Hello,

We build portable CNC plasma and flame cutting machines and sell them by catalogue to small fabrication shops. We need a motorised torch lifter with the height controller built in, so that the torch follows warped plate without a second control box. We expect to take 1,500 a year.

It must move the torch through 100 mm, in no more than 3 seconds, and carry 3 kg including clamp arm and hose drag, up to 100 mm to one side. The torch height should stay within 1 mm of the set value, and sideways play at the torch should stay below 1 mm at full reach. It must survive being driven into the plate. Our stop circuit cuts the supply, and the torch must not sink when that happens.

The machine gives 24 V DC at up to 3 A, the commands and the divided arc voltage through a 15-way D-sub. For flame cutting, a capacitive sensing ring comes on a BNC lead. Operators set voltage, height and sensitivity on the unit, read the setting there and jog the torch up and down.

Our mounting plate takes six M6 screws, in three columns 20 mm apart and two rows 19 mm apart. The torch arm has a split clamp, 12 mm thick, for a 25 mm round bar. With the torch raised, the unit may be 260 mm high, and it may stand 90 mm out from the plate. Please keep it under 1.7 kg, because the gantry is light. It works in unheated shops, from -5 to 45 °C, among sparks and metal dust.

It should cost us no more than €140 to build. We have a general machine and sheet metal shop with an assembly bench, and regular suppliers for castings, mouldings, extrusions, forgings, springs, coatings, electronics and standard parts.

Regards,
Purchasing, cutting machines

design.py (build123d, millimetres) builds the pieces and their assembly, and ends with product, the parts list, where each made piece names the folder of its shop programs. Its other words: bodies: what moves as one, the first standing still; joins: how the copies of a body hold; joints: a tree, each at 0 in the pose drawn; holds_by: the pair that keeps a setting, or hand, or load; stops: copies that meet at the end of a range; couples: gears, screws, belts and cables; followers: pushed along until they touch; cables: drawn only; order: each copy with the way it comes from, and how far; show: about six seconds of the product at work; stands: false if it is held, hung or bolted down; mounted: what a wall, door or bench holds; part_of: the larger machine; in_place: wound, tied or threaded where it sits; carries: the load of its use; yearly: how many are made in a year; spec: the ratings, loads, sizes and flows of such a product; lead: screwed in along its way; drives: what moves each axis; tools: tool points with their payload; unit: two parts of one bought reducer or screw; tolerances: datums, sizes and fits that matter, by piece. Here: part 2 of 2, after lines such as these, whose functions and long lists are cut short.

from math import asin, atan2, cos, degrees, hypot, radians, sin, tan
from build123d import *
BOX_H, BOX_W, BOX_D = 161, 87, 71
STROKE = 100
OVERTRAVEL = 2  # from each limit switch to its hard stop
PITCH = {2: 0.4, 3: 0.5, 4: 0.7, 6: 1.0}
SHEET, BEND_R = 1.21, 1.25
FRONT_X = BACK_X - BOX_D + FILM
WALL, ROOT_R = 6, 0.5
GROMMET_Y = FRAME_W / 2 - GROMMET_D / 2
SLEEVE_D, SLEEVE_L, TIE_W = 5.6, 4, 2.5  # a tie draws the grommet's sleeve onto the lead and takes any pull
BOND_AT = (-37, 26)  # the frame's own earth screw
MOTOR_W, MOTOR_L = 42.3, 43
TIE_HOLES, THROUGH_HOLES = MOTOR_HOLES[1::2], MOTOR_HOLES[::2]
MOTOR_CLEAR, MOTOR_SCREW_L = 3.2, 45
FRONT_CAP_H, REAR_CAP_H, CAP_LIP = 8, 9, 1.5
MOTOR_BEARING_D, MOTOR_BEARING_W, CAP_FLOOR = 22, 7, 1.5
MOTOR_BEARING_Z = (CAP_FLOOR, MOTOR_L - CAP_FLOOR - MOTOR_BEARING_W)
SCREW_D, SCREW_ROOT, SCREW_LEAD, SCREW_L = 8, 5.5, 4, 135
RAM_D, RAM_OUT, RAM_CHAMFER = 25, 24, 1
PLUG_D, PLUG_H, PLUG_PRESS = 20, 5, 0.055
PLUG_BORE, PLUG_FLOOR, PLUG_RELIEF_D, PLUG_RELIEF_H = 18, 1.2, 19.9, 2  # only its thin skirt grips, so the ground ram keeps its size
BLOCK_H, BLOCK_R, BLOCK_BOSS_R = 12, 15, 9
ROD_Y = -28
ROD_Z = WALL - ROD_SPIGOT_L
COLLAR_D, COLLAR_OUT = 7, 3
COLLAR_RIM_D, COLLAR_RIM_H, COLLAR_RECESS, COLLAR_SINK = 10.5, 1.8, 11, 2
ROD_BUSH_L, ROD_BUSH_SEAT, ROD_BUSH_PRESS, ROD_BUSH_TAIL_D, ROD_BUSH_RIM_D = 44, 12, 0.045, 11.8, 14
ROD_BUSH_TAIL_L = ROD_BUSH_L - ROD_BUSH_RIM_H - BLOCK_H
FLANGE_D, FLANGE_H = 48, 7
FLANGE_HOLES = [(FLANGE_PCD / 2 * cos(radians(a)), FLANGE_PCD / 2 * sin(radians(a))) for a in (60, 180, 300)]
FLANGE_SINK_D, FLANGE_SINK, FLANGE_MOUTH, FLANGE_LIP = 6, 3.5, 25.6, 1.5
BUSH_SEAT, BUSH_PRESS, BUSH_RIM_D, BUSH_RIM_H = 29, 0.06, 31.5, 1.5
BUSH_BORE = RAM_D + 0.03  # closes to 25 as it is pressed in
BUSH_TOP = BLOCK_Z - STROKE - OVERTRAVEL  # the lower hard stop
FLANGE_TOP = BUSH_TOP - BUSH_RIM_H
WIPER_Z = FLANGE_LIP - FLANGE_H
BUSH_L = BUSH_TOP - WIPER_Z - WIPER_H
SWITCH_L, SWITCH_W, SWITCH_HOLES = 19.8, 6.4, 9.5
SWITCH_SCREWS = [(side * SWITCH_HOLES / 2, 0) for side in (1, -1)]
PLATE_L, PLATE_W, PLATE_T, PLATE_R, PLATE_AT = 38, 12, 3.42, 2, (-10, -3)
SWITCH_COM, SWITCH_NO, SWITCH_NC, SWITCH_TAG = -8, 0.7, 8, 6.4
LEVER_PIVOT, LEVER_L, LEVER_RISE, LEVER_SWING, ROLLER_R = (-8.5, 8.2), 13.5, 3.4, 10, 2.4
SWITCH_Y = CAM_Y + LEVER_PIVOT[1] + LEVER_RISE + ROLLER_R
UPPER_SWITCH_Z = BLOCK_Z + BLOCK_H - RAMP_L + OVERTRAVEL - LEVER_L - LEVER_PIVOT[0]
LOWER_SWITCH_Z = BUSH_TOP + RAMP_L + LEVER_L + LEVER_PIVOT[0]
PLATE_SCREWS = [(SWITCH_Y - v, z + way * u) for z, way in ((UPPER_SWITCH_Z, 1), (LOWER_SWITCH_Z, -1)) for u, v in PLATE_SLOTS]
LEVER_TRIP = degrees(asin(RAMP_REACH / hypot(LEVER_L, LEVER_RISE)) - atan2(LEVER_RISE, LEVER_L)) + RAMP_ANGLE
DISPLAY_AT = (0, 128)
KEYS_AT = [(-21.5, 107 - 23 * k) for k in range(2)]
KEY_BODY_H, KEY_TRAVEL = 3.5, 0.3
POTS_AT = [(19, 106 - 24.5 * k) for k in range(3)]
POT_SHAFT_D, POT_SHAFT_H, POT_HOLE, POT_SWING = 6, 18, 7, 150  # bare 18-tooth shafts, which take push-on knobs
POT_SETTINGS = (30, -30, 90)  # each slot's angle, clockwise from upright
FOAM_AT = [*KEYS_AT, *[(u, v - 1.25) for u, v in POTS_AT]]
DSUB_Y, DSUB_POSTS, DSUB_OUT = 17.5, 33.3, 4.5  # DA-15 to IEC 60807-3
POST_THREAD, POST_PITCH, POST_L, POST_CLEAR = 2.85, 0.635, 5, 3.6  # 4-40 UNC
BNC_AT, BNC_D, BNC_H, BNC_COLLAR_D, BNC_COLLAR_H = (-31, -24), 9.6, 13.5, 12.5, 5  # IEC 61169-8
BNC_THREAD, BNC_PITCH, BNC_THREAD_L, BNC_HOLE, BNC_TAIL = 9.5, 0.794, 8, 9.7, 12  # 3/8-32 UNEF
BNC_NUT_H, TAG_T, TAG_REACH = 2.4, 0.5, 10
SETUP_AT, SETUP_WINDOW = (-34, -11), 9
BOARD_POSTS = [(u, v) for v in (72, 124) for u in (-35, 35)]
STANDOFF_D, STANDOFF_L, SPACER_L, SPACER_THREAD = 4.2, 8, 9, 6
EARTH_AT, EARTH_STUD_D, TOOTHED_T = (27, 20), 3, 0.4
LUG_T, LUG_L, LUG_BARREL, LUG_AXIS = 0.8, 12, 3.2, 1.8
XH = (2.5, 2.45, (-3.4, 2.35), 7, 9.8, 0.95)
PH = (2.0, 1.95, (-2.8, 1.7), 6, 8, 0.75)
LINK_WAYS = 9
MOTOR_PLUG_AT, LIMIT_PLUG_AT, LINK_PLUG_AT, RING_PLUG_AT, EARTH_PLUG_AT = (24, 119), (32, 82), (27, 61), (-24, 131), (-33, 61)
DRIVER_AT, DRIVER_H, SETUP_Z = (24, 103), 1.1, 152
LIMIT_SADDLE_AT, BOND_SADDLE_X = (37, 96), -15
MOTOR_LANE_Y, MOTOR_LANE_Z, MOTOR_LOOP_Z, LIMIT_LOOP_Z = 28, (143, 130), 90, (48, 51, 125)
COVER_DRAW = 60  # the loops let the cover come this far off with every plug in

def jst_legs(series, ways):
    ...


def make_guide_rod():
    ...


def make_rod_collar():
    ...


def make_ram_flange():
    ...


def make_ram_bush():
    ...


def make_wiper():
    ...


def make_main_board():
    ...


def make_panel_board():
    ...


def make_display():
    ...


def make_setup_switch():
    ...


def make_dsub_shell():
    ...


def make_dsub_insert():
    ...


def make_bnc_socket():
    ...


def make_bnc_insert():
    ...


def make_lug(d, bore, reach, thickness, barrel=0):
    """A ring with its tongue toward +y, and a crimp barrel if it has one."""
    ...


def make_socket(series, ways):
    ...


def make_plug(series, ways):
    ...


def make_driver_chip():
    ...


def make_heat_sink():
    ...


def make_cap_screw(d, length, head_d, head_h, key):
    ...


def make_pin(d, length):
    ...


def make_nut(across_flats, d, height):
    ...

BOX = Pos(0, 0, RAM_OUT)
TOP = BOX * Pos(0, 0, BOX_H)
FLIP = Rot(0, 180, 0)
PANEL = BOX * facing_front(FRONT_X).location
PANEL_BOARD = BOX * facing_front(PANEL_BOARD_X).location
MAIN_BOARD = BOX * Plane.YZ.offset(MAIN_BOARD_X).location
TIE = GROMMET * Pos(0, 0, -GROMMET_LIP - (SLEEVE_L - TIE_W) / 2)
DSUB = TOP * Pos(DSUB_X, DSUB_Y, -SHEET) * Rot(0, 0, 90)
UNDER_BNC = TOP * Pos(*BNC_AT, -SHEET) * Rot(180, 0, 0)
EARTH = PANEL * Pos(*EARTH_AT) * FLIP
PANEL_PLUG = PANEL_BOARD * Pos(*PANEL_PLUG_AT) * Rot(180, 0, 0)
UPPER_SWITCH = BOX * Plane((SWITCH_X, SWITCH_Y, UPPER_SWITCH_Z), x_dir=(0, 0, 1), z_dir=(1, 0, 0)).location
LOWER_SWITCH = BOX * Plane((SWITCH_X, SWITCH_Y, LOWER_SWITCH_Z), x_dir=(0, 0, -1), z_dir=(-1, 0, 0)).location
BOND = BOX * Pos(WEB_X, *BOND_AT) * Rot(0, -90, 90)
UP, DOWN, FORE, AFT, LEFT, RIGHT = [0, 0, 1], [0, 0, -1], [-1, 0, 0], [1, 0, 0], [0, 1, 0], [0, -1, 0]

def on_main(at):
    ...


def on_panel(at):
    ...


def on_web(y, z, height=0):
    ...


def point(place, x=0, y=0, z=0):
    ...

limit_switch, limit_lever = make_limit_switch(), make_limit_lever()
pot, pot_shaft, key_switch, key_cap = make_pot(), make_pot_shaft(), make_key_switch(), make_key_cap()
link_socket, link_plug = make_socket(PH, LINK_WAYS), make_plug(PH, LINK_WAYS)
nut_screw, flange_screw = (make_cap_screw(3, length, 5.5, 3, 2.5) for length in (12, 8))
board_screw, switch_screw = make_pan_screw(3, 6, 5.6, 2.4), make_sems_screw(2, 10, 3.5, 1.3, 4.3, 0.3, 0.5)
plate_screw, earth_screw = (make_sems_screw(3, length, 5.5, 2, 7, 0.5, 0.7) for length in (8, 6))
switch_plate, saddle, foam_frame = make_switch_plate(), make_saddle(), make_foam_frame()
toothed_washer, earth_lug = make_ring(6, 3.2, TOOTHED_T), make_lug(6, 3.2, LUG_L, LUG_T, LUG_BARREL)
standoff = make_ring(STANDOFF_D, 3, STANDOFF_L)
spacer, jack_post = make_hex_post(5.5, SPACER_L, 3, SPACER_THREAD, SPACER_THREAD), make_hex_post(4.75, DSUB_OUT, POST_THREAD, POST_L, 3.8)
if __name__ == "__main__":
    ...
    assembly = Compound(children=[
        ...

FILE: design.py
        BOX * Pos(0, ROD_Y, ROD_Z) * make_guide_rod(),  # Guide rod-1
        BOX * Pos(0, ROD_Y, COLLAR_SINK) * FLIP * make_rod_collar(),  # Rod collar-1
        BOX * Pos(0, ROD_Y, -COLLAR_OUT) * FLIP * make_cap_screw(4, 16, 7, 4, 3),  # Rod screw-1
        BOX * make_ram_flange(),  # Ram flange-1
        BOX * Pos(0, 0, BUSH_TOP - BUSH_L) * make_ram_bush(),  # Ram bush-1
        BOX * Pos(0, 0, WIPER_Z) * make_wiper(),  # Wiper-1
        *[BOX * Pos(x, y, FLANGE_SINK - FLANGE_H) * FLIP * flange_screw for x, y in FLANGE_HOLES],  # Flange screw
        *[place * limit_switch for place in (UPPER_SWITCH, LOWER_SWITCH)],  # Limit switch
        UPPER_SWITCH * Pos(*LEVER_PIVOT) * Rot(0, 0, LEVER_TRIP) * limit_lever,  # Limit lever-1
        LOWER_SWITCH * Pos(*LEVER_PIVOT) * Rot(0, 0, LEVER_SWING) * limit_lever,  # Limit lever-2
        *[on_web(SWITCH_Y, z + u, PLATE_T + SWITCH_W) * switch_screw for z in (UPPER_SWITCH_Z, LOWER_SWITCH_Z) for u, _ in SWITCH_SCREWS],  # Switch screw
        UPPER_SWITCH * Pos(0, 0, SWITCH_W / 2) * switch_plate,  # Switch plate-1
        LOWER_SWITCH * Pos(0, 0, -SWITCH_W / 2 - PLATE_T) * switch_plate,  # Switch plate-2
        *[on_web(y, z, PLATE_T) * plate_screw for y, z in PLATE_SCREWS],  # Plate screw
        on_web(*LIMIT_SADDLE_AT) * saddle,  # Saddle-1
        BOX * Pos(BOND_SADDLE_X, BOND_AT[0], WALL) * saddle,  # Saddle-2
        *[PANEL * Pos(*at) * FLIP * standoff for at in BOARD_POSTS],  # Standoff
        *[PANEL_BOARD * Pos(*at) * FLIP * spacer for at in BOARD_POSTS],  # Spacer
        *[on_main(at) * board_screw for at in BOARD_POSTS],  # Board screw
        PANEL_BOARD * make_panel_board(),  # Panel board-1
        on_panel(DISPLAY_AT) * make_display(),  # Display-1
        *[on_panel(at) * key_switch for at in KEYS_AT],  # Key switch
        *[on_panel(at) * key_cap for at in KEYS_AT],  # Key cap
        *[on_panel(at) * pot for at in POTS_AT],  # Potentiometer
        *[on_panel(at) * Rot(0, 0, -a) * pot_shaft for at, a in zip(POTS_AT, POT_SETTINGS)],  # Control shaft
        *[on_panel(at) * foam_frame for at in FOAM_AT],  # Foam frame
        MAIN_BOARD * make_main_board(),  # Main board-1
        on_main(DRIVER_AT) * Rot(0, 0, -90) * make_driver_chip(),  # Driver chip-1
        on_main(DRIVER_AT) * Pos(0, 0, DRIVER_H) * make_heat_sink(),  # Heat sink-1
        MAIN_BOARD * Pos(SETUP_AT[1], SETUP_Z) * FLIP * make_setup_switch(),  # Setup switch-1
        DSUB * make_dsub_shell(),  # Dsub shell-1
        DSUB * make_dsub_insert(),  # Dsub insert-1
        *[DSUB * Pos(side * DSUB_POSTS / 2, 0, SHEET) * jack_post for side in (-1, 1)],  # Jack post
        TOP * Pos(*BNC_AT) * make_bnc_socket(),  # BNC socket-1
        TOP * Pos(*BNC_AT) * make_bnc_insert(),  # BNC insert-1
        UNDER_BNC * make_lug(BNC_COLLAR_D, BNC_HOLE, TAG_REACH, TAG_T),  # BNC tag-1
        UNDER_BNC * Pos(0, 0, TAG_T) * Rot(0, 0, 30) * make_nut(12.7, BNC_THREAD, BNC_NUT_H),  # BNC nut-1
        EARTH * make_pin(EARTH_STUD_D, 8),  # Earth stud-1
        *[place * toothed_washer for place in (EARTH * Pos(0, 0, SHEET), BOND)],  # Toothed washer
        *[place * Pos(0, 0, TOOTHED_T) * earth_lug for place in (EARTH * Pos(0, 0, SHEET), BOND)],  # Earth lug
        EARTH * Pos(0, 0, SHEET + TOOTHED_T + LUG_T) * make_nut(5.5, 3, 2.4),  # Earth nut-1
        BOND * Pos(0, 0, TOOTHED_T + LUG_T) * earth_screw,  # Earth screw-1
        on_main(MOTOR_PLUG_AT) * make_socket(XH, 4),  # Phase socket-1
        on_main(MOTOR_PLUG_AT) * make_plug(XH, 4),  # Phase plug-1
        on_main(LIMIT_PLUG_AT) * make_socket(XH, 3),  # Limit socket-1
        on_main(LIMIT_PLUG_AT) * make_plug(XH, 3),  # Limit plug-1
        on_main(EARTH_PLUG_AT) * make_socket(XH, 2),  # Earth socket-1
        on_main(EARTH_PLUG_AT) * make_plug(XH, 2),  # Earth plug-1
        on_main(RING_PLUG_AT) * make_socket(PH, 2),  # Ring socket-1
        on_main(RING_PLUG_AT) * make_plug(PH, 2),  # Ring plug-1
        *[place * link_socket for place in (on_main(LINK_PLUG_AT), PANEL_PLUG)],  # Link socket
        *[place * link_plug for place in (on_main(LINK_PLUG_AT), PANEL_PLUG)],  # Link plug
    ])


# ---- Harnesses
def wire(d, colour, *corners):
    """A wire along those corners, each rounded to three diameters."""
    corners = [Vector(corner) for corner in corners]
    ways = [(b - a).normalized() for a, b in zip(corners, corners[1:])]
    through = [(corners[0], ways[0])]
    for corner, before, after in zip(corners[1:], ways, ways[1:]):
        setback = 3 * d * tan(radians(before.get_angle(after) / 2))
        through.append((corner - before * setback, before))
        if before != after:
            through.append((corner + after * setback, after))
    through.append((corners[-1], ways[-1]))
    return {"d": d, "finish": f"{colour} plastic", "through": [["frame", *([round(v, 3) for v in vector] for vector in pair)] for pair in through]}


def plug_way(place, series, ways, k, out=0):
    """Where wire k enters a plug, or a point that far out from there."""
    return point(place, jst_legs(series, ways)[k][0], 0, series[4] + out)


def motor_wire(k, colour):
    x, out = (-0.7, 0.7)[k % 2], (-0.7, 0.7)[k // 2]
    outlet = MOTOR_L - REAR_CAP_H / 2 + out
    bend, end = (plug_way(on_main(MOTOR_PLUG_AT), XH, 4, k, reach) for reach in (5, 0))
    over_grommet, in_tie, under_tie = point(TOP, x, GROMMET_Y + out, outlet), point(TIE, x, out, -TIE_W / 2), point(BOX, x, GROMMET_Y + out, MOTOR_LANE_Z[0])
    lane, loop = (point(BOX, x, MOTOR_LANE_Y + out, z) for z in (MOTOR_LANE_Z[1], MOTOR_LOOP_Z - x))
    return wire(1.3, colour, point(TOP, x, MOTOR_W / 2, outlet), over_grommet, in_tie, under_tie, lane, loop, [*bend[:2], loop[2]], bend, end)


def tag_way(switch, tag, dx, dy):
    """From a switch's tag out to its wire's lane through the saddle."""
    x, y, z = point(switch, tag, 1 - SWITCH_TAG)
    return [x + dx, y, z], [x + dx, LIMIT_SADDLE_AT[0] + dy, z]


def limit_wire(k, colour, start, lane):
    bend, end = (plug_way(on_main(LIMIT_PLUG_AT), XH, 3, k, reach) for reach in (10, 0))
    loop = RAM_OUT + LIMIT_LOOP_Z[k]
    return wire(1.2, colour, start, lane, [*lane[:2], loop], [*bend[:2], loop], bend, end)


def link_wire(k):
    start, bend = (plug_way(on_main(LINK_PLUG_AT), PH, LINK_WAYS, k, reach) for reach in (0, 5))
    end = plug_way(PANEL_PLUG, PH, LINK_WAYS, LINK_WAYS - 1 - k)
    return wire(1.1, "grey" if k else "red", start, bend, [bend[0], *end[1:]], end)


def ring_wire(k, colour, start):
    bend, end = (plug_way(on_main(RING_PLUG_AT), PH, 2, k, reach) for reach in (3.5, 0))
    over_board = end[2] + 11
    return wire(1.1, colour, start, [*start[:2], over_board], [*bend[:2], over_board], bend, end)


def earth_wire(k, *corners):
    """Comes to its plug from below and outside, away from the guide block."""
    (x, y, z), end = (plug_way(on_main(EARTH_PLUG_AT), XH, 2, k, reach) for reach in (4.1, 0))
    return wire(1.3, "green", *corners, [x - 9, y - 5.5, z - 7], [x, y - 5.5, z - 7], [x, y, z], end)


def copies(name, count):
    return [f"{name}-{k + 1}" for k in range(count)]


def put(names, way, travel):
    return {"put": [names] if isinstance(names, str) else names, "from": way, "travel": travel}


def thread(male, d, pitch, z0, z1, x=0, y=0):
    return {"male": male, "d": d, "pitch": pitch, "from": [x, y, z0], "to": [x, y, z1]}


def fit(d, z, size, y=0):
    return {"at": [0, y, z], "d": d, "size": size, "ra": 0.8}


MOTOR = "NEMA 17 stepper motor 42 x 43 with integral lead screw Tr8x4 (P2) x 135 and flanged bronze nut, 1.8 deg, 1.7 A a phase, 1.5 ohm, 2.8 mH, 0.4 N m, for a 24 V drive"
MICROSWITCH = "roller lever microswitch 20 x 10 x 6.4, 5 A, spring return"
POT = "9 mm rotary potentiometer 10k, 300 deg, serrated and slotted shaft"
KEY = "tactile switch 12 x 12 with square cap, 50 mA, spring return"
DSUB_SOCKET = "D-sub DA-15 socket, right angle, 5 A a contact"
BNC = "BNC panel socket 50 ohm, 3/8-32 with flat"
CONTROLS = ("voltage control", "height control", "sensitivity control")
KEYS = ("raise key", "lower key")
MOTOR_PARTS = ["Motor front cap-1", "Motor stator-1", "Motor rear cap-1", "Motor rotor-1", "Motor winding-1", "Lead screw-1", *copies("Motor bearing", 2), *copies("Motor tie screw", 2)]
PLUGS = ("Phase", "Limit", "Earth", "Ring", "Link")
PAYLOAD_KG = 3  # torch, clamp arm and hose drag
STALL_N = 320  # the motor's holding torque at 1.4 A, on a freshly greased screw

product = {
    "name": "Torch lifter with height controller",
    "yearly": 1500,
    "pieces": {
        "Frame": {"folder": "frame", "material": "aluminium 6063-T6", "finish": "anodised aluminium"},
        "Cover": {"folder": "cover", "material": "aluminium 5052-H32", "finish": "anodised aluminium"},
        "Overlay": {"folder": "overlay", "material": "PET", "finish": "#e2e2f0 plastic"},
        "Display filter": {"folder": "display_filter", "material": "PET", "finish": "#e01010 plastic"},
        "Ram": {"folder": "ram", "material": "steel C45", "finish": "chrome"},
        "Ram plug": {"folder": "ram_plug", "material": "aluminium 6061-T6", "finish": "aluminium"},
        "Guide block": {"folder": "guide_block", "material": "aluminium 6061-T6", "finish": "hard anodised aluminium"},
        "Rod bush": {"folder": "rod_bush", "material": "phosphor bronze", "finish": "bronze"},
        "Guide rod": {"folder": "guide_rod", "material": "hardened shaft steel", "finish": "steel"},
        "Rod collar": {"folder": "rod_collar", "material": "stainless steel 303", "finish": "stainless steel"},
        "Ram flange": {"folder": "ram_flange", "material": "aluminium 6061-T6", "finish": "aluminium"},
        "Ram bush": {"folder": "ram_bush", "material": "phosphor bronze", "finish": "bronze"},
        "Wiper": {"folder": "wiper", "material": "felt", "finish": "grey felt"},
        "Switch plate": {"folder": "switch_plate", "material": "aluminium 5052-H32", "finish": "aluminium"},
        "Main board": {"folder": "main_board", "material": "FR4", "finish": "green plastic"},
        "Panel board": {"folder": "panel_board", "material": "FR4", "finish": "green plastic"},
        "Motor front cap": {"bought": MOTOR, "material": "aluminium", "finish": "aluminium", "grams": 25, "threads": [thread(False, 3, PITCH[3], 0, FRONT_CAP_H, x, y) for x, y in TIE_HOLES]},
        "Motor stator": {"bought": MOTOR, "material": "steel", "finish": "black paint", "grams": 135},
        "Motor rear cap": {"bought": MOTOR, "material": "aluminium", "finish": "aluminium", "grams": 25},
        "Motor rotor": {"bought": MOTOR, "material": "steel", "finish": "steel", "grams": 72},
        "Motor winding": {"bought": MOTOR, "material": "copper", "finish": "copper", "grams": 36},
        "Motor bearing": {"bought": MOTOR, "material": "steel", "finish": "steel", "grams": 12},
        "Motor tie screw": {"bought": MOTOR, "material": "steel", "finish": "zinc steel", "grams": 2},
        "Lead screw": {"bought": MOTOR, "material": "stainless steel", "finish": "stainless steel", "grams": 55},
        "Lead nut": {"bought": MOTOR, "material": "bronze", "finish": "bronze", "grams": 13},
        "Motor screw": {"bought": f"long cross recess pan head screw DIN 7985 M3x{MOTOR_SCREW_L}", "material": "steel", "finish": "zinc steel", "grams": 2.4, "threads": [thread(True, 3, PITCH[3], 0, -MOTOR_SCREW_L)]},
        "Nut screw": {"bought": "ISO4762 M3x12"},
        "Flange screw": {"bought": "ISO4762 M3x8"},
        "Rod screw": {"bought": "ISO4762 M4x16", "finish": "stainless steel"},
        **{name: {"bought": f"cross recess pan head screw M{d}x{length} with captive spring and plain washers", "material": "steel", "finish": "zinc steel", "grams": grams,
                  "threads": [thread(True, d, PITCH[d], 0, washers - length)]}
           for name, d, length, washers, grams in (("Switch screw", 2, 10, 0.8, 0.3), ("Plate screw", 3, 8, 1.2, 0.8), ("Earth screw", 3, 6, 1.2, 0.7))},
        "Board screw": {"bought": "ISO7045 M3x6"},
        "Front cover screw": {"bought": "cross recess pan head screw M3x6 with captive washer", "material": "steel", "finish": "yellow zinc steel", "grams": 0.7, "threads": [thread(True, 3, PITCH[3], 0, -6)]},
        "Rear cover screw": {"bought": "low head socket screw DIN 7984 M3x6", "material": "steel", "finish": "blackened steel", "grams": 0.6, "threads": [thread(True, 3, PITCH[3], 0, -6)]},
        "Standoff": {"bought": "STANDOFF M3x8"},
        "Spacer": {"bought": "hex spacer M3 x 9, male and female", "material": "brass", "finish": "brass", "grams": 2, "threads": [thread(True, 3, PITCH[3], 0, -SPACER_THREAD), thread(False, 3, PITCH[3], SPACER_L, SPACER_L - SPACER_THREAD)]},
        "Earth stud": {"bought": "STUD M3x8"},
        "Toothed washer": {"bought": "toothed washer DIN 6797 M3", "material": "steel", "finish": "zinc steel", "grams": 0.05},
        "Earth lug": {"bought": "crimp ring terminal M3, 0.25 to 1.5 mm2", "material": "copper", "finish": "tin", "grams": 0.6},
        "Earth nut": {"bought": "ISO4032 M3"},
        "Grommet": {"bought": "rubber edge grommet with sleeve, bore 4, for a 7 notch in a 6 wall", "material": "rubber", "finish": "black rubber", "grams": 0.6},
        "Cable tie": {"bought": "cable tie 2.5 x 100, cut off", "material": "PA66", "finish": "white plastic", "grams": 0.1},
        "Saddle": {"bought": "self-adhesive wire saddle 10 x 10", "material": "PA66", "finish": "white plastic", "grams": 0.3},
        "Foam frame": {"bought": "self-adhesive sponge rubber frame 19 x 19 x 8, opening 15 x 15", "material": "rubber", "finish": "black rubber", "grams": 0.15},
        "Setup lid": {"bought": "self-adhesive polyester label 16 x 12 x 0.5", "material": "PET", "finish": "black plastic", "grams": 0.13},
        "Limit switch": {"bought": MICROSWITCH, "material": "PBT", "finish": "black plastic", "grams": 1.7},
        "Limit lever": {"bought": MICROSWITCH, "material": "stainless steel", "finish": "stainless steel", "grams": 0.3},
        "Display": {"bought": "LED display, 3 digits of 0.36 inch, red, common anode", "material": "plastic", "finish": "#c01010 plastic", "grams": 2.5},
        "Key switch": {"bought": KEY, "material": "plastic", "finish": "black plastic", "grams": 1},
        "Key cap": {"bought": KEY, "material": "plastic", "finish": "#10dcdc plastic", "grams": 0.5},
        "Potentiometer": {"bought": POT, "material": "plastic", "finish": "#206050 plastic", "grams": 1.5},
        "Control shaft": {"bought": POT, "material": "plastic", "finish": "black plastic", "grams": 0.6},
        "Driver chip": {"bought": "driver chip DRV8461S, 65 V 3 A, HTSSOP-28", "material": "plastic", "finish": "black plastic", "grams": 0.1},
        "Heat sink": {"bought": "heat sink 9 x 9 x 5 with thermal tape", "material": "aluminium", "finish": "aluminium", "grams": 0.7},
        "Setup switch": {"bought": "piano DIP switch, 2 ways, 25 mA", "material": "plastic", "finish": "white plastic", "grams": 0.7},
        "Dsub shell": {"bought": DSUB_SOCKET, "material": "steel", "finish": "nickel", "grams": 2},
        "Dsub insert": {"bought": DSUB_SOCKET, "material": "PBT", "finish": "black plastic", "grams": 8, "threads": [thread(False, POST_THREAD, POST_PITCH, -0.4, -4.4, side * DSUB_POSTS / 2) for side in (-1, 1)]},
        "Jack post": {"bought": "hex jack post 4-40 UNC", "material": "brass", "finish": "nickel", "grams": 0.8, "threads": [thread(True, POST_THREAD, POST_PITCH, 0, -POST_L)]},
        "BNC socket": {"bought": BNC, "material": "brass", "finish": "nickel", "grams": 8, "threads": [thread(True, BNC_THREAD, BNC_PITCH, 0, -BNC_THREAD_L)]},
        "BNC insert": {"bought": BNC, "material": "PTFE", "finish": "white plastic", "grams": 1},
        "BNC tag": {"bought": "solder tag 3/8 inch with locking teeth", "material": "brass", "finish": "tin", "grams": 0.3},
        "BNC nut": {"bought": "panel nut 3/8-32 UNEF", "material": "brass", "finish": "nickel", "grams": 1.4, "threads": [thread(False, BNC_THREAD, BNC_PITCH, 0, BNC_NUT_H)]},
        **{f"{name} {half}": {"bought": f"connector JST {kind}, header and plug", "material": "PA66", "finish": "white plastic", "grams": 0.5}
           for name, kind in zip(PLUGS, ("XH 4 ways 3 A", "XH 3 ways 3 A", "XH 2 ways 3 A", "PH 2 ways 2 A", "PH 9 ways 2 A")) for half in ("socket", "plug")},
    },
    "bodies": {
        "frame": ["Frame-1"],
        "ram": ["Ram-1", "Ram plug-1", "Guide block-1", "Rod bush-1", "Lead nut-1", *copies("Nut screw", 4)],
        "spindle": ["Motor rotor-1", "Lead screw-1"],
        "upper limit": ["Limit lever-1"],
        "lower limit": ["Limit lever-2"],
        **{name: [copy] for name, copy in zip(CONTROLS + KEYS, copies("Control shaft", 3) + copies("Key cap", 2))},
    },
    # Every screw, spacer and nut without a spring washer goes in with medium threadlocker, which has no join of its own
    # Neutral-curing silicone closes the cover's seams and corner holes, and both boards are lacquered; neither is drawn
    "joins": [
        ["Ram plug-1", "Ram-1", "press"], ["Rod bush-1", "Guide block-1", "press"], ["Ram bush-1", "Ram flange-1", "press"],
        ["Cable tie-1", "Grommet-1", "tie"],
        ["Overlay-1", "Cover-1", "glue"], ["Display filter-1", "Cover-1", "glue"], ["Setup lid-1", "Cover-1", "glue"], ["Heat sink-1", "Driver chip-1", "glue"],
        *[[copy, "Panel board-1", "glue"] for copy in copies("Foam frame", 5)],
        *[[copy, "Frame-1", "glue"] for copy in copies("Saddle", 2)],
        *[[copy, "Cover-1", "press"] for copy in (*copies("Standoff", 4), "Earth stud-1")],
        *[[copy, "Panel board-1", "solder"] for copy in ("Display-1", "Link socket-2", *copies("Key switch", 2), *copies("Potentiometer", 3))],
        *[[copy, "Main board-1", "solder"] for copy in ("Driver chip-1", "Setup switch-1", "Dsub insert-1", *[f"{name} socket-1" for name in PLUGS])],
    ],
    # Only their press holds the two bushes against the drag of ram and rod, and the plug in the ram's end
    "tolerances": {
        "Ram flange": {"features": [fit(BUSH_SEAT, FLANGE_TOP / 2, "H7")]},
        "Ram bush": {"features": [fit(BUSH_SEAT + BUSH_PRESS, BUSH_L / 2, "h7"), fit(BUSH_BORE, BUSH_L / 2, "H7")]},
        "Guide block": {"features": [fit(ROD_BUSH_SEAT, BLOCK_H / 2, "H7", ROD_Y)]},
        "Rod bush": {"features": [fit(ROD_BUSH_SEAT + ROD_BUSH_PRESS, ROD_BUSH_TAIL_L + BLOCK_H / 2, "h7")]},
        "Ram": {"features": [fit(PLUG_D, PLUG_H / 2, "H7")]},
        "Ram plug": {"features": [fit(PLUG_D + PLUG_PRESS, (PLUG_RELIEF_H + PLUG_H) / 2, "h7")]},
    },
    "joints": [
        {"name": "lift", "type": "slide", "on": "frame", "moves": "ram", "at": point(BOX), "axis": UP, "range": [-STROKE - OVERTRAVEL, OVERTRAVEL]},
        {"name": "spindle", "type": "hinge", "on": "frame", "moves": "spindle", "at": point(TOP, z=MOTOR_BEARING_Z[0] + MOTOR_BEARING_W / 2), "axis": UP},
        {"name": "upper limit", "type": "hinge", "on": "frame", "moves": "upper limit", "at": point(UPPER_SWITCH, *LEVER_PIVOT), "axis": AFT, "range": [-LEVER_TRIP - 1, LEVER_SWING - LEVER_TRIP]},
        {"name": "lower limit", "type": "hinge", "on": "frame", "moves": "lower limit", "at": point(LOWER_SWITCH, *LEVER_PIVOT), "axis": FORE, "range": [-LEVER_SWING - 1, 0]},
        *[{"name": name, "type": "hinge", "on": "frame", "moves": name, "at": point(on_panel(at), z=4), "axis": AFT, "range": [-POT_SWING - a, POT_SWING - a], "holds_by": [f"Potentiometer-{k}", f"Control shaft-{k}"]}
          for k, (name, at, a) in enumerate(zip(CONTROLS, POTS_AT, POT_SETTINGS), 1)],
        *[{"name": name, "type": "slide", "on": "frame", "moves": name, "at": point(on_panel(at), z=KEY_BODY_H), "axis": AFT, "range": [0, KEY_TRAVEL]} for name, at in zip(KEYS, KEYS_AT)],
    ],
    "stops": [
        {"joint": "lift", "at": OVERTRAVEL, "between": ["Rod bush-1", "Frame-1"]},
        {"joint": "lift", "at": -STROKE - OVERTRAVEL, "between": ["Guide block-1", "Ram bush-1"]},
    ],
    "couples": [{"follows": "spindle", "drive": "lift", "ratio": -360 / SCREW_LEAD, "between": ["Lead screw-1", "Lead nut-1"], "unit": True}],
    "followers": [
        {"joint": "upper limit", "between": ["Limit lever-1", "Guide block-1"], "toward": 1},
        {"joint": "lower limit", "between": ["Limit lever-2", "Guide block-1"], "toward": 1},
    ],
    # At 1.4 A the 2.8 mH winding needs about 18 V at 600 rpm, so it keeps its current there: 0.16 N m after losses, and 0.24 N m at low speed.
    # Through a 4 mm lead at 40 percent these give 100 and 150 N.
    # Lifting takes 72 N: 34 of weight, 23 of friction with the torch 100 from the ram, 5 at the wiper, and 10 to speed up load and rotor at 1 m/s2.
    "drives": [{"joint": "lift", "by": ["Motor stator-1", "Motor rotor-1"], "rated": 100, "peak": 150, "speed": 40, "brake": False}],
    "tools": [{"on": "Ram-1", "at": point(BOX, z=-RAM_OUT), "payload_kg": PAYLOAD_KG}],
    # +24 V, 3 A: from the machine on D-sub 7 and 14, return on 8 and 15, through fuse F1 and diode D1 to driver U3 and converter U1.
    # Surge diode D2 clamps it at 42 V; everything on this rail bears 50 V or more.
    # +5 V, 0.3 A: from U1 to processor U2, the sensing circuits and, by the nine-way link, the panel board.
    # U2's firmware, which closes the height loop, is loaded through the test pads and is no part of this design
    # Motor: U3 (3 A, set to 1.4 A peak a phase), plug J2 (3 A), four wires through the grommet. No brake and no encoder; U3 reports a stall to U2.
    # Limit switches: normally closed, to inputs of U2 by plug J3, with one shared return.
    # Sensing ring: BNC, plug J5, arrester, series resistors and clamp diodes, oscillator U5, whose second half is the reference.
    # Arc voltage: from the divider box on D-sub 4, to differential amplifier U4. Commands: D-sub 10 to 13, optocouplers U6 to U9.
    # Spare pins carry the arc signal's own return (5), the torch holder's touch contact (9, U10) and a floating ready output (1 and 2, U11)
    # Earth: plug J6, one wire to the screw in the frame and one to the stud in the cover; only a capacitor and a bleed resistor join it to 0 V.
    # Stop: the machine's stop button cuts the 24 V.
    "cables": [
        *[motor_wire(k, colour) for k, colour in enumerate(("blue", "red", "black", "green"))],
        limit_wire(0, "yellow", *tag_way(UPPER_SWITCH, SWITCH_NC, 0.7, 0.5)), limit_wire(1, "black", *tag_way(UPPER_SWITCH, SWITCH_COM, -0.7, -0.8)),
        limit_wire(2, "orange", *tag_way(LOWER_SWITCH, SWITCH_NC, -0.7, 1.7)),
        wire(1.2, "black", *tag_way(UPPER_SWITCH, SWITCH_COM, 0.7, -0.8), *tag_way(LOWER_SWITCH, SWITCH_COM, 0.7, -0.8)[::-1]),
        *[link_wire(k) for k in range(LINK_WAYS)],
        ring_wire(0, "black", point(UNDER_BNC, 0, TAG_REACH - 1, TAG_T)), ring_wire(1, "white", point(TOP, *BNC_AT, -BNC_TAIL)),
        earth_wire(0, *[point(BOND, 0, LUG_L + run, TOOTHED_T + LUG_AXIS) for run in (0, 5)],
                   *[point(BOX, FRONT_X + 7, BOND_AT[0], z) for z in (BOND_AT[1] - LUG_L - 5, 30)]),
        earth_wire(1, *[point(EARTH, 0, LUG_L + run, SHEET + TOOTHED_T + LUG_AXIS + back) for run, back in ((0, 0), (4.2, 0), (4.2, 14))]),
    ],

    "order": [
        {"put": ["Frame-1"]},
        {"group": "block", "steps": [{"put": ["Guide block-1"]}, put("Rod bush-1", UP, 50)]},
        put("@block", FORE, 60), put("Guide rod-1", UP, 165), put("Rod collar-1", DOWN, 10), put("Rod screw-1", DOWN, 25),
        {"group": "flange", "steps": [{"put": ["Ram flange-1"]}, put("Wiper-1", UP, 50), put("Ram bush-1", UP, 50)]},
        put("@flange", DOWN, 45), put(copies("Flange screw", 3), DOWN, 35),  # tightened last, from outside, with the ram run down
        {"group": "ram", "steps": [{"put": ["Ram-1"]}, put("Ram plug-1", DOWN, 10), put("Lead nut-1", UP, 15)]},
        put("@ram", DOWN, 160), put(copies("Nut screw", 4), UP, 35),
        {**put(MOTOR_PARTS, UP, 140), "lead": SCREW_LEAD, "at": point(BOX)}, put(copies("Motor screw", 2), UP, 50),
        *[{"group": f"limit {k}", "steps": [
            {"put": [f"Switch plate-{k}"]}, put([f"Limit switch-{k}", f"Limit lever-{k}"], FORE, 10), put(copies("Switch screw", 2 * k)[-2:], FORE, 15)]} for k in (1, 2)],
        put("@limit 1", LEFT, 35), put("@limit 2", LEFT, 35), put(copies("Plate screw", 4), FORE, 50),
        put("Toothed washer-2", FORE, 50), put("Earth lug-2", FORE, 50), put("Earth screw-1", FORE, 50), put(copies("Saddle", 2), FORE, 50),
        put("Grommet-1", LEFT, 15), {"put": ["Cable tie-1"], "in_place": "tied"},  # the motor comes with grommet and plug on its lead
        {"group": "panel board", "steps": [
            {"put": ["Panel board-1"]}, put("Display-1", FORE, 10), put("Link socket-2", AFT, 10),
            *[put([f"Key switch-{k}", f"Key cap-{k}"], FORE, 10) for k in (1, 2)], *[put([f"Potentiometer-{k}", f"Control shaft-{k}"], FORE, 10) for k in (1, 2, 3)],
            put(copies("Foam frame", 5), FORE, 25)]},
        {"group": "main board", "steps": [
            {"put": ["Main board-1"]}, put("Driver chip-1", AFT, 10), put([f"{name} socket-1" for name in PLUGS], AFT, 10),
            put(["Dsub shell-1", "Dsub insert-1"], FORE, 10), put("Setup switch-1", FORE, 10), put("Heat sink-1", AFT, 10)]},
        {"group": "cover", "steps": [
            {"put": ["Cover-1"]}, put([*copies("Standoff", 4), "Earth stud-1"], FORE, 12), put("Overlay-1", FORE, 10), put("Display filter-1", FORE, 10), put("Setup lid-1", UP, 10),
            put("Toothed washer-1", AFT, 75), put("Earth lug-1", AFT, 75), put("Earth nut-1", AFT, 75),
            put(["BNC socket-1", "BNC insert-1"], UP, 20), put("BNC tag-1", DOWN, 15), put("BNC nut-1", DOWN, 15),
            put("@panel board", AFT, 85), put(copies("Spacer", 4), AFT, 75),
            {"put": ["@main board"], "path": [[0, 0, -7], [70, 0, 0]]}, put(copies("Jack post", 2), UP, 15), put(copies("Board screw", 4), AFT, 60),
            put([*[f"{name} plug-1" for name in PLUGS], "Link plug-2"], AFT, 60)]},
        put("@cover", FORE, COVER_DRAW),
        put(["Front cover screw-1", "Front cover screw-2", *copies("Rear cover screw", 3)], RIGHT, 10),
        put(["Front cover screw-3", "Front cover screw-4", *copies("Rear cover screw", 6)[3:]], LEFT, 10),
    ],
    "show": [
        {"move": {"voltage control": 60, "height control": 45, "sensitivity control": -60}, "seconds": 0.6},
        {"move": {"lower key": KEY_TRAVEL}, "seconds": 0.1},
        {"move": {"lift": -STROKE}, "seconds": 2.5, "steady": True},
        {"move": {"lower key": 0}, "seconds": 0.1},
        {"move": {"lift": 10 - STROKE}, "seconds": 0.4},
        {"move": {"lift": 4 - STROKE}, "seconds": 0.3},
        {"move": {"lift": 8 - STROKE}, "seconds": 0.3},
        {"move": {"raise key": KEY_TRAVEL}, "seconds": 0.1},
        {"move": {"lift": 0}, "seconds": 2.3, "steady": True},
        {"move": {"raise key": 0}, "seconds": 0.1},
    ],
    "carries": [{"on": ["Ram-1"], "newtons": 10 * PAYLOAD_KG}],
    "stands": False,
    "mounted": ["Frame-1"],
    "part_of": "portable CNC plasma and flame cutting machine",
    "spec": {"size": [None, 91, RAM_OUT + BOX_H + MOTOR_L], "grams": 1500, "volts": 24, "watts": 72, "mates": [["Frame-1", "M6"], ["Frame-1", "NEMA 17"]],
             "loads": [{"on": "Ram-1", "newtons": 10 * PAYLOAD_KG, "way": DOWN, "at": point(BOX, 0, -100, -RAM_OUT)}, {"on": "Ram-1", "newtons": STALL_N, "way": UP, "at": point(BOX, z=-RAM_OUT)}]},
}
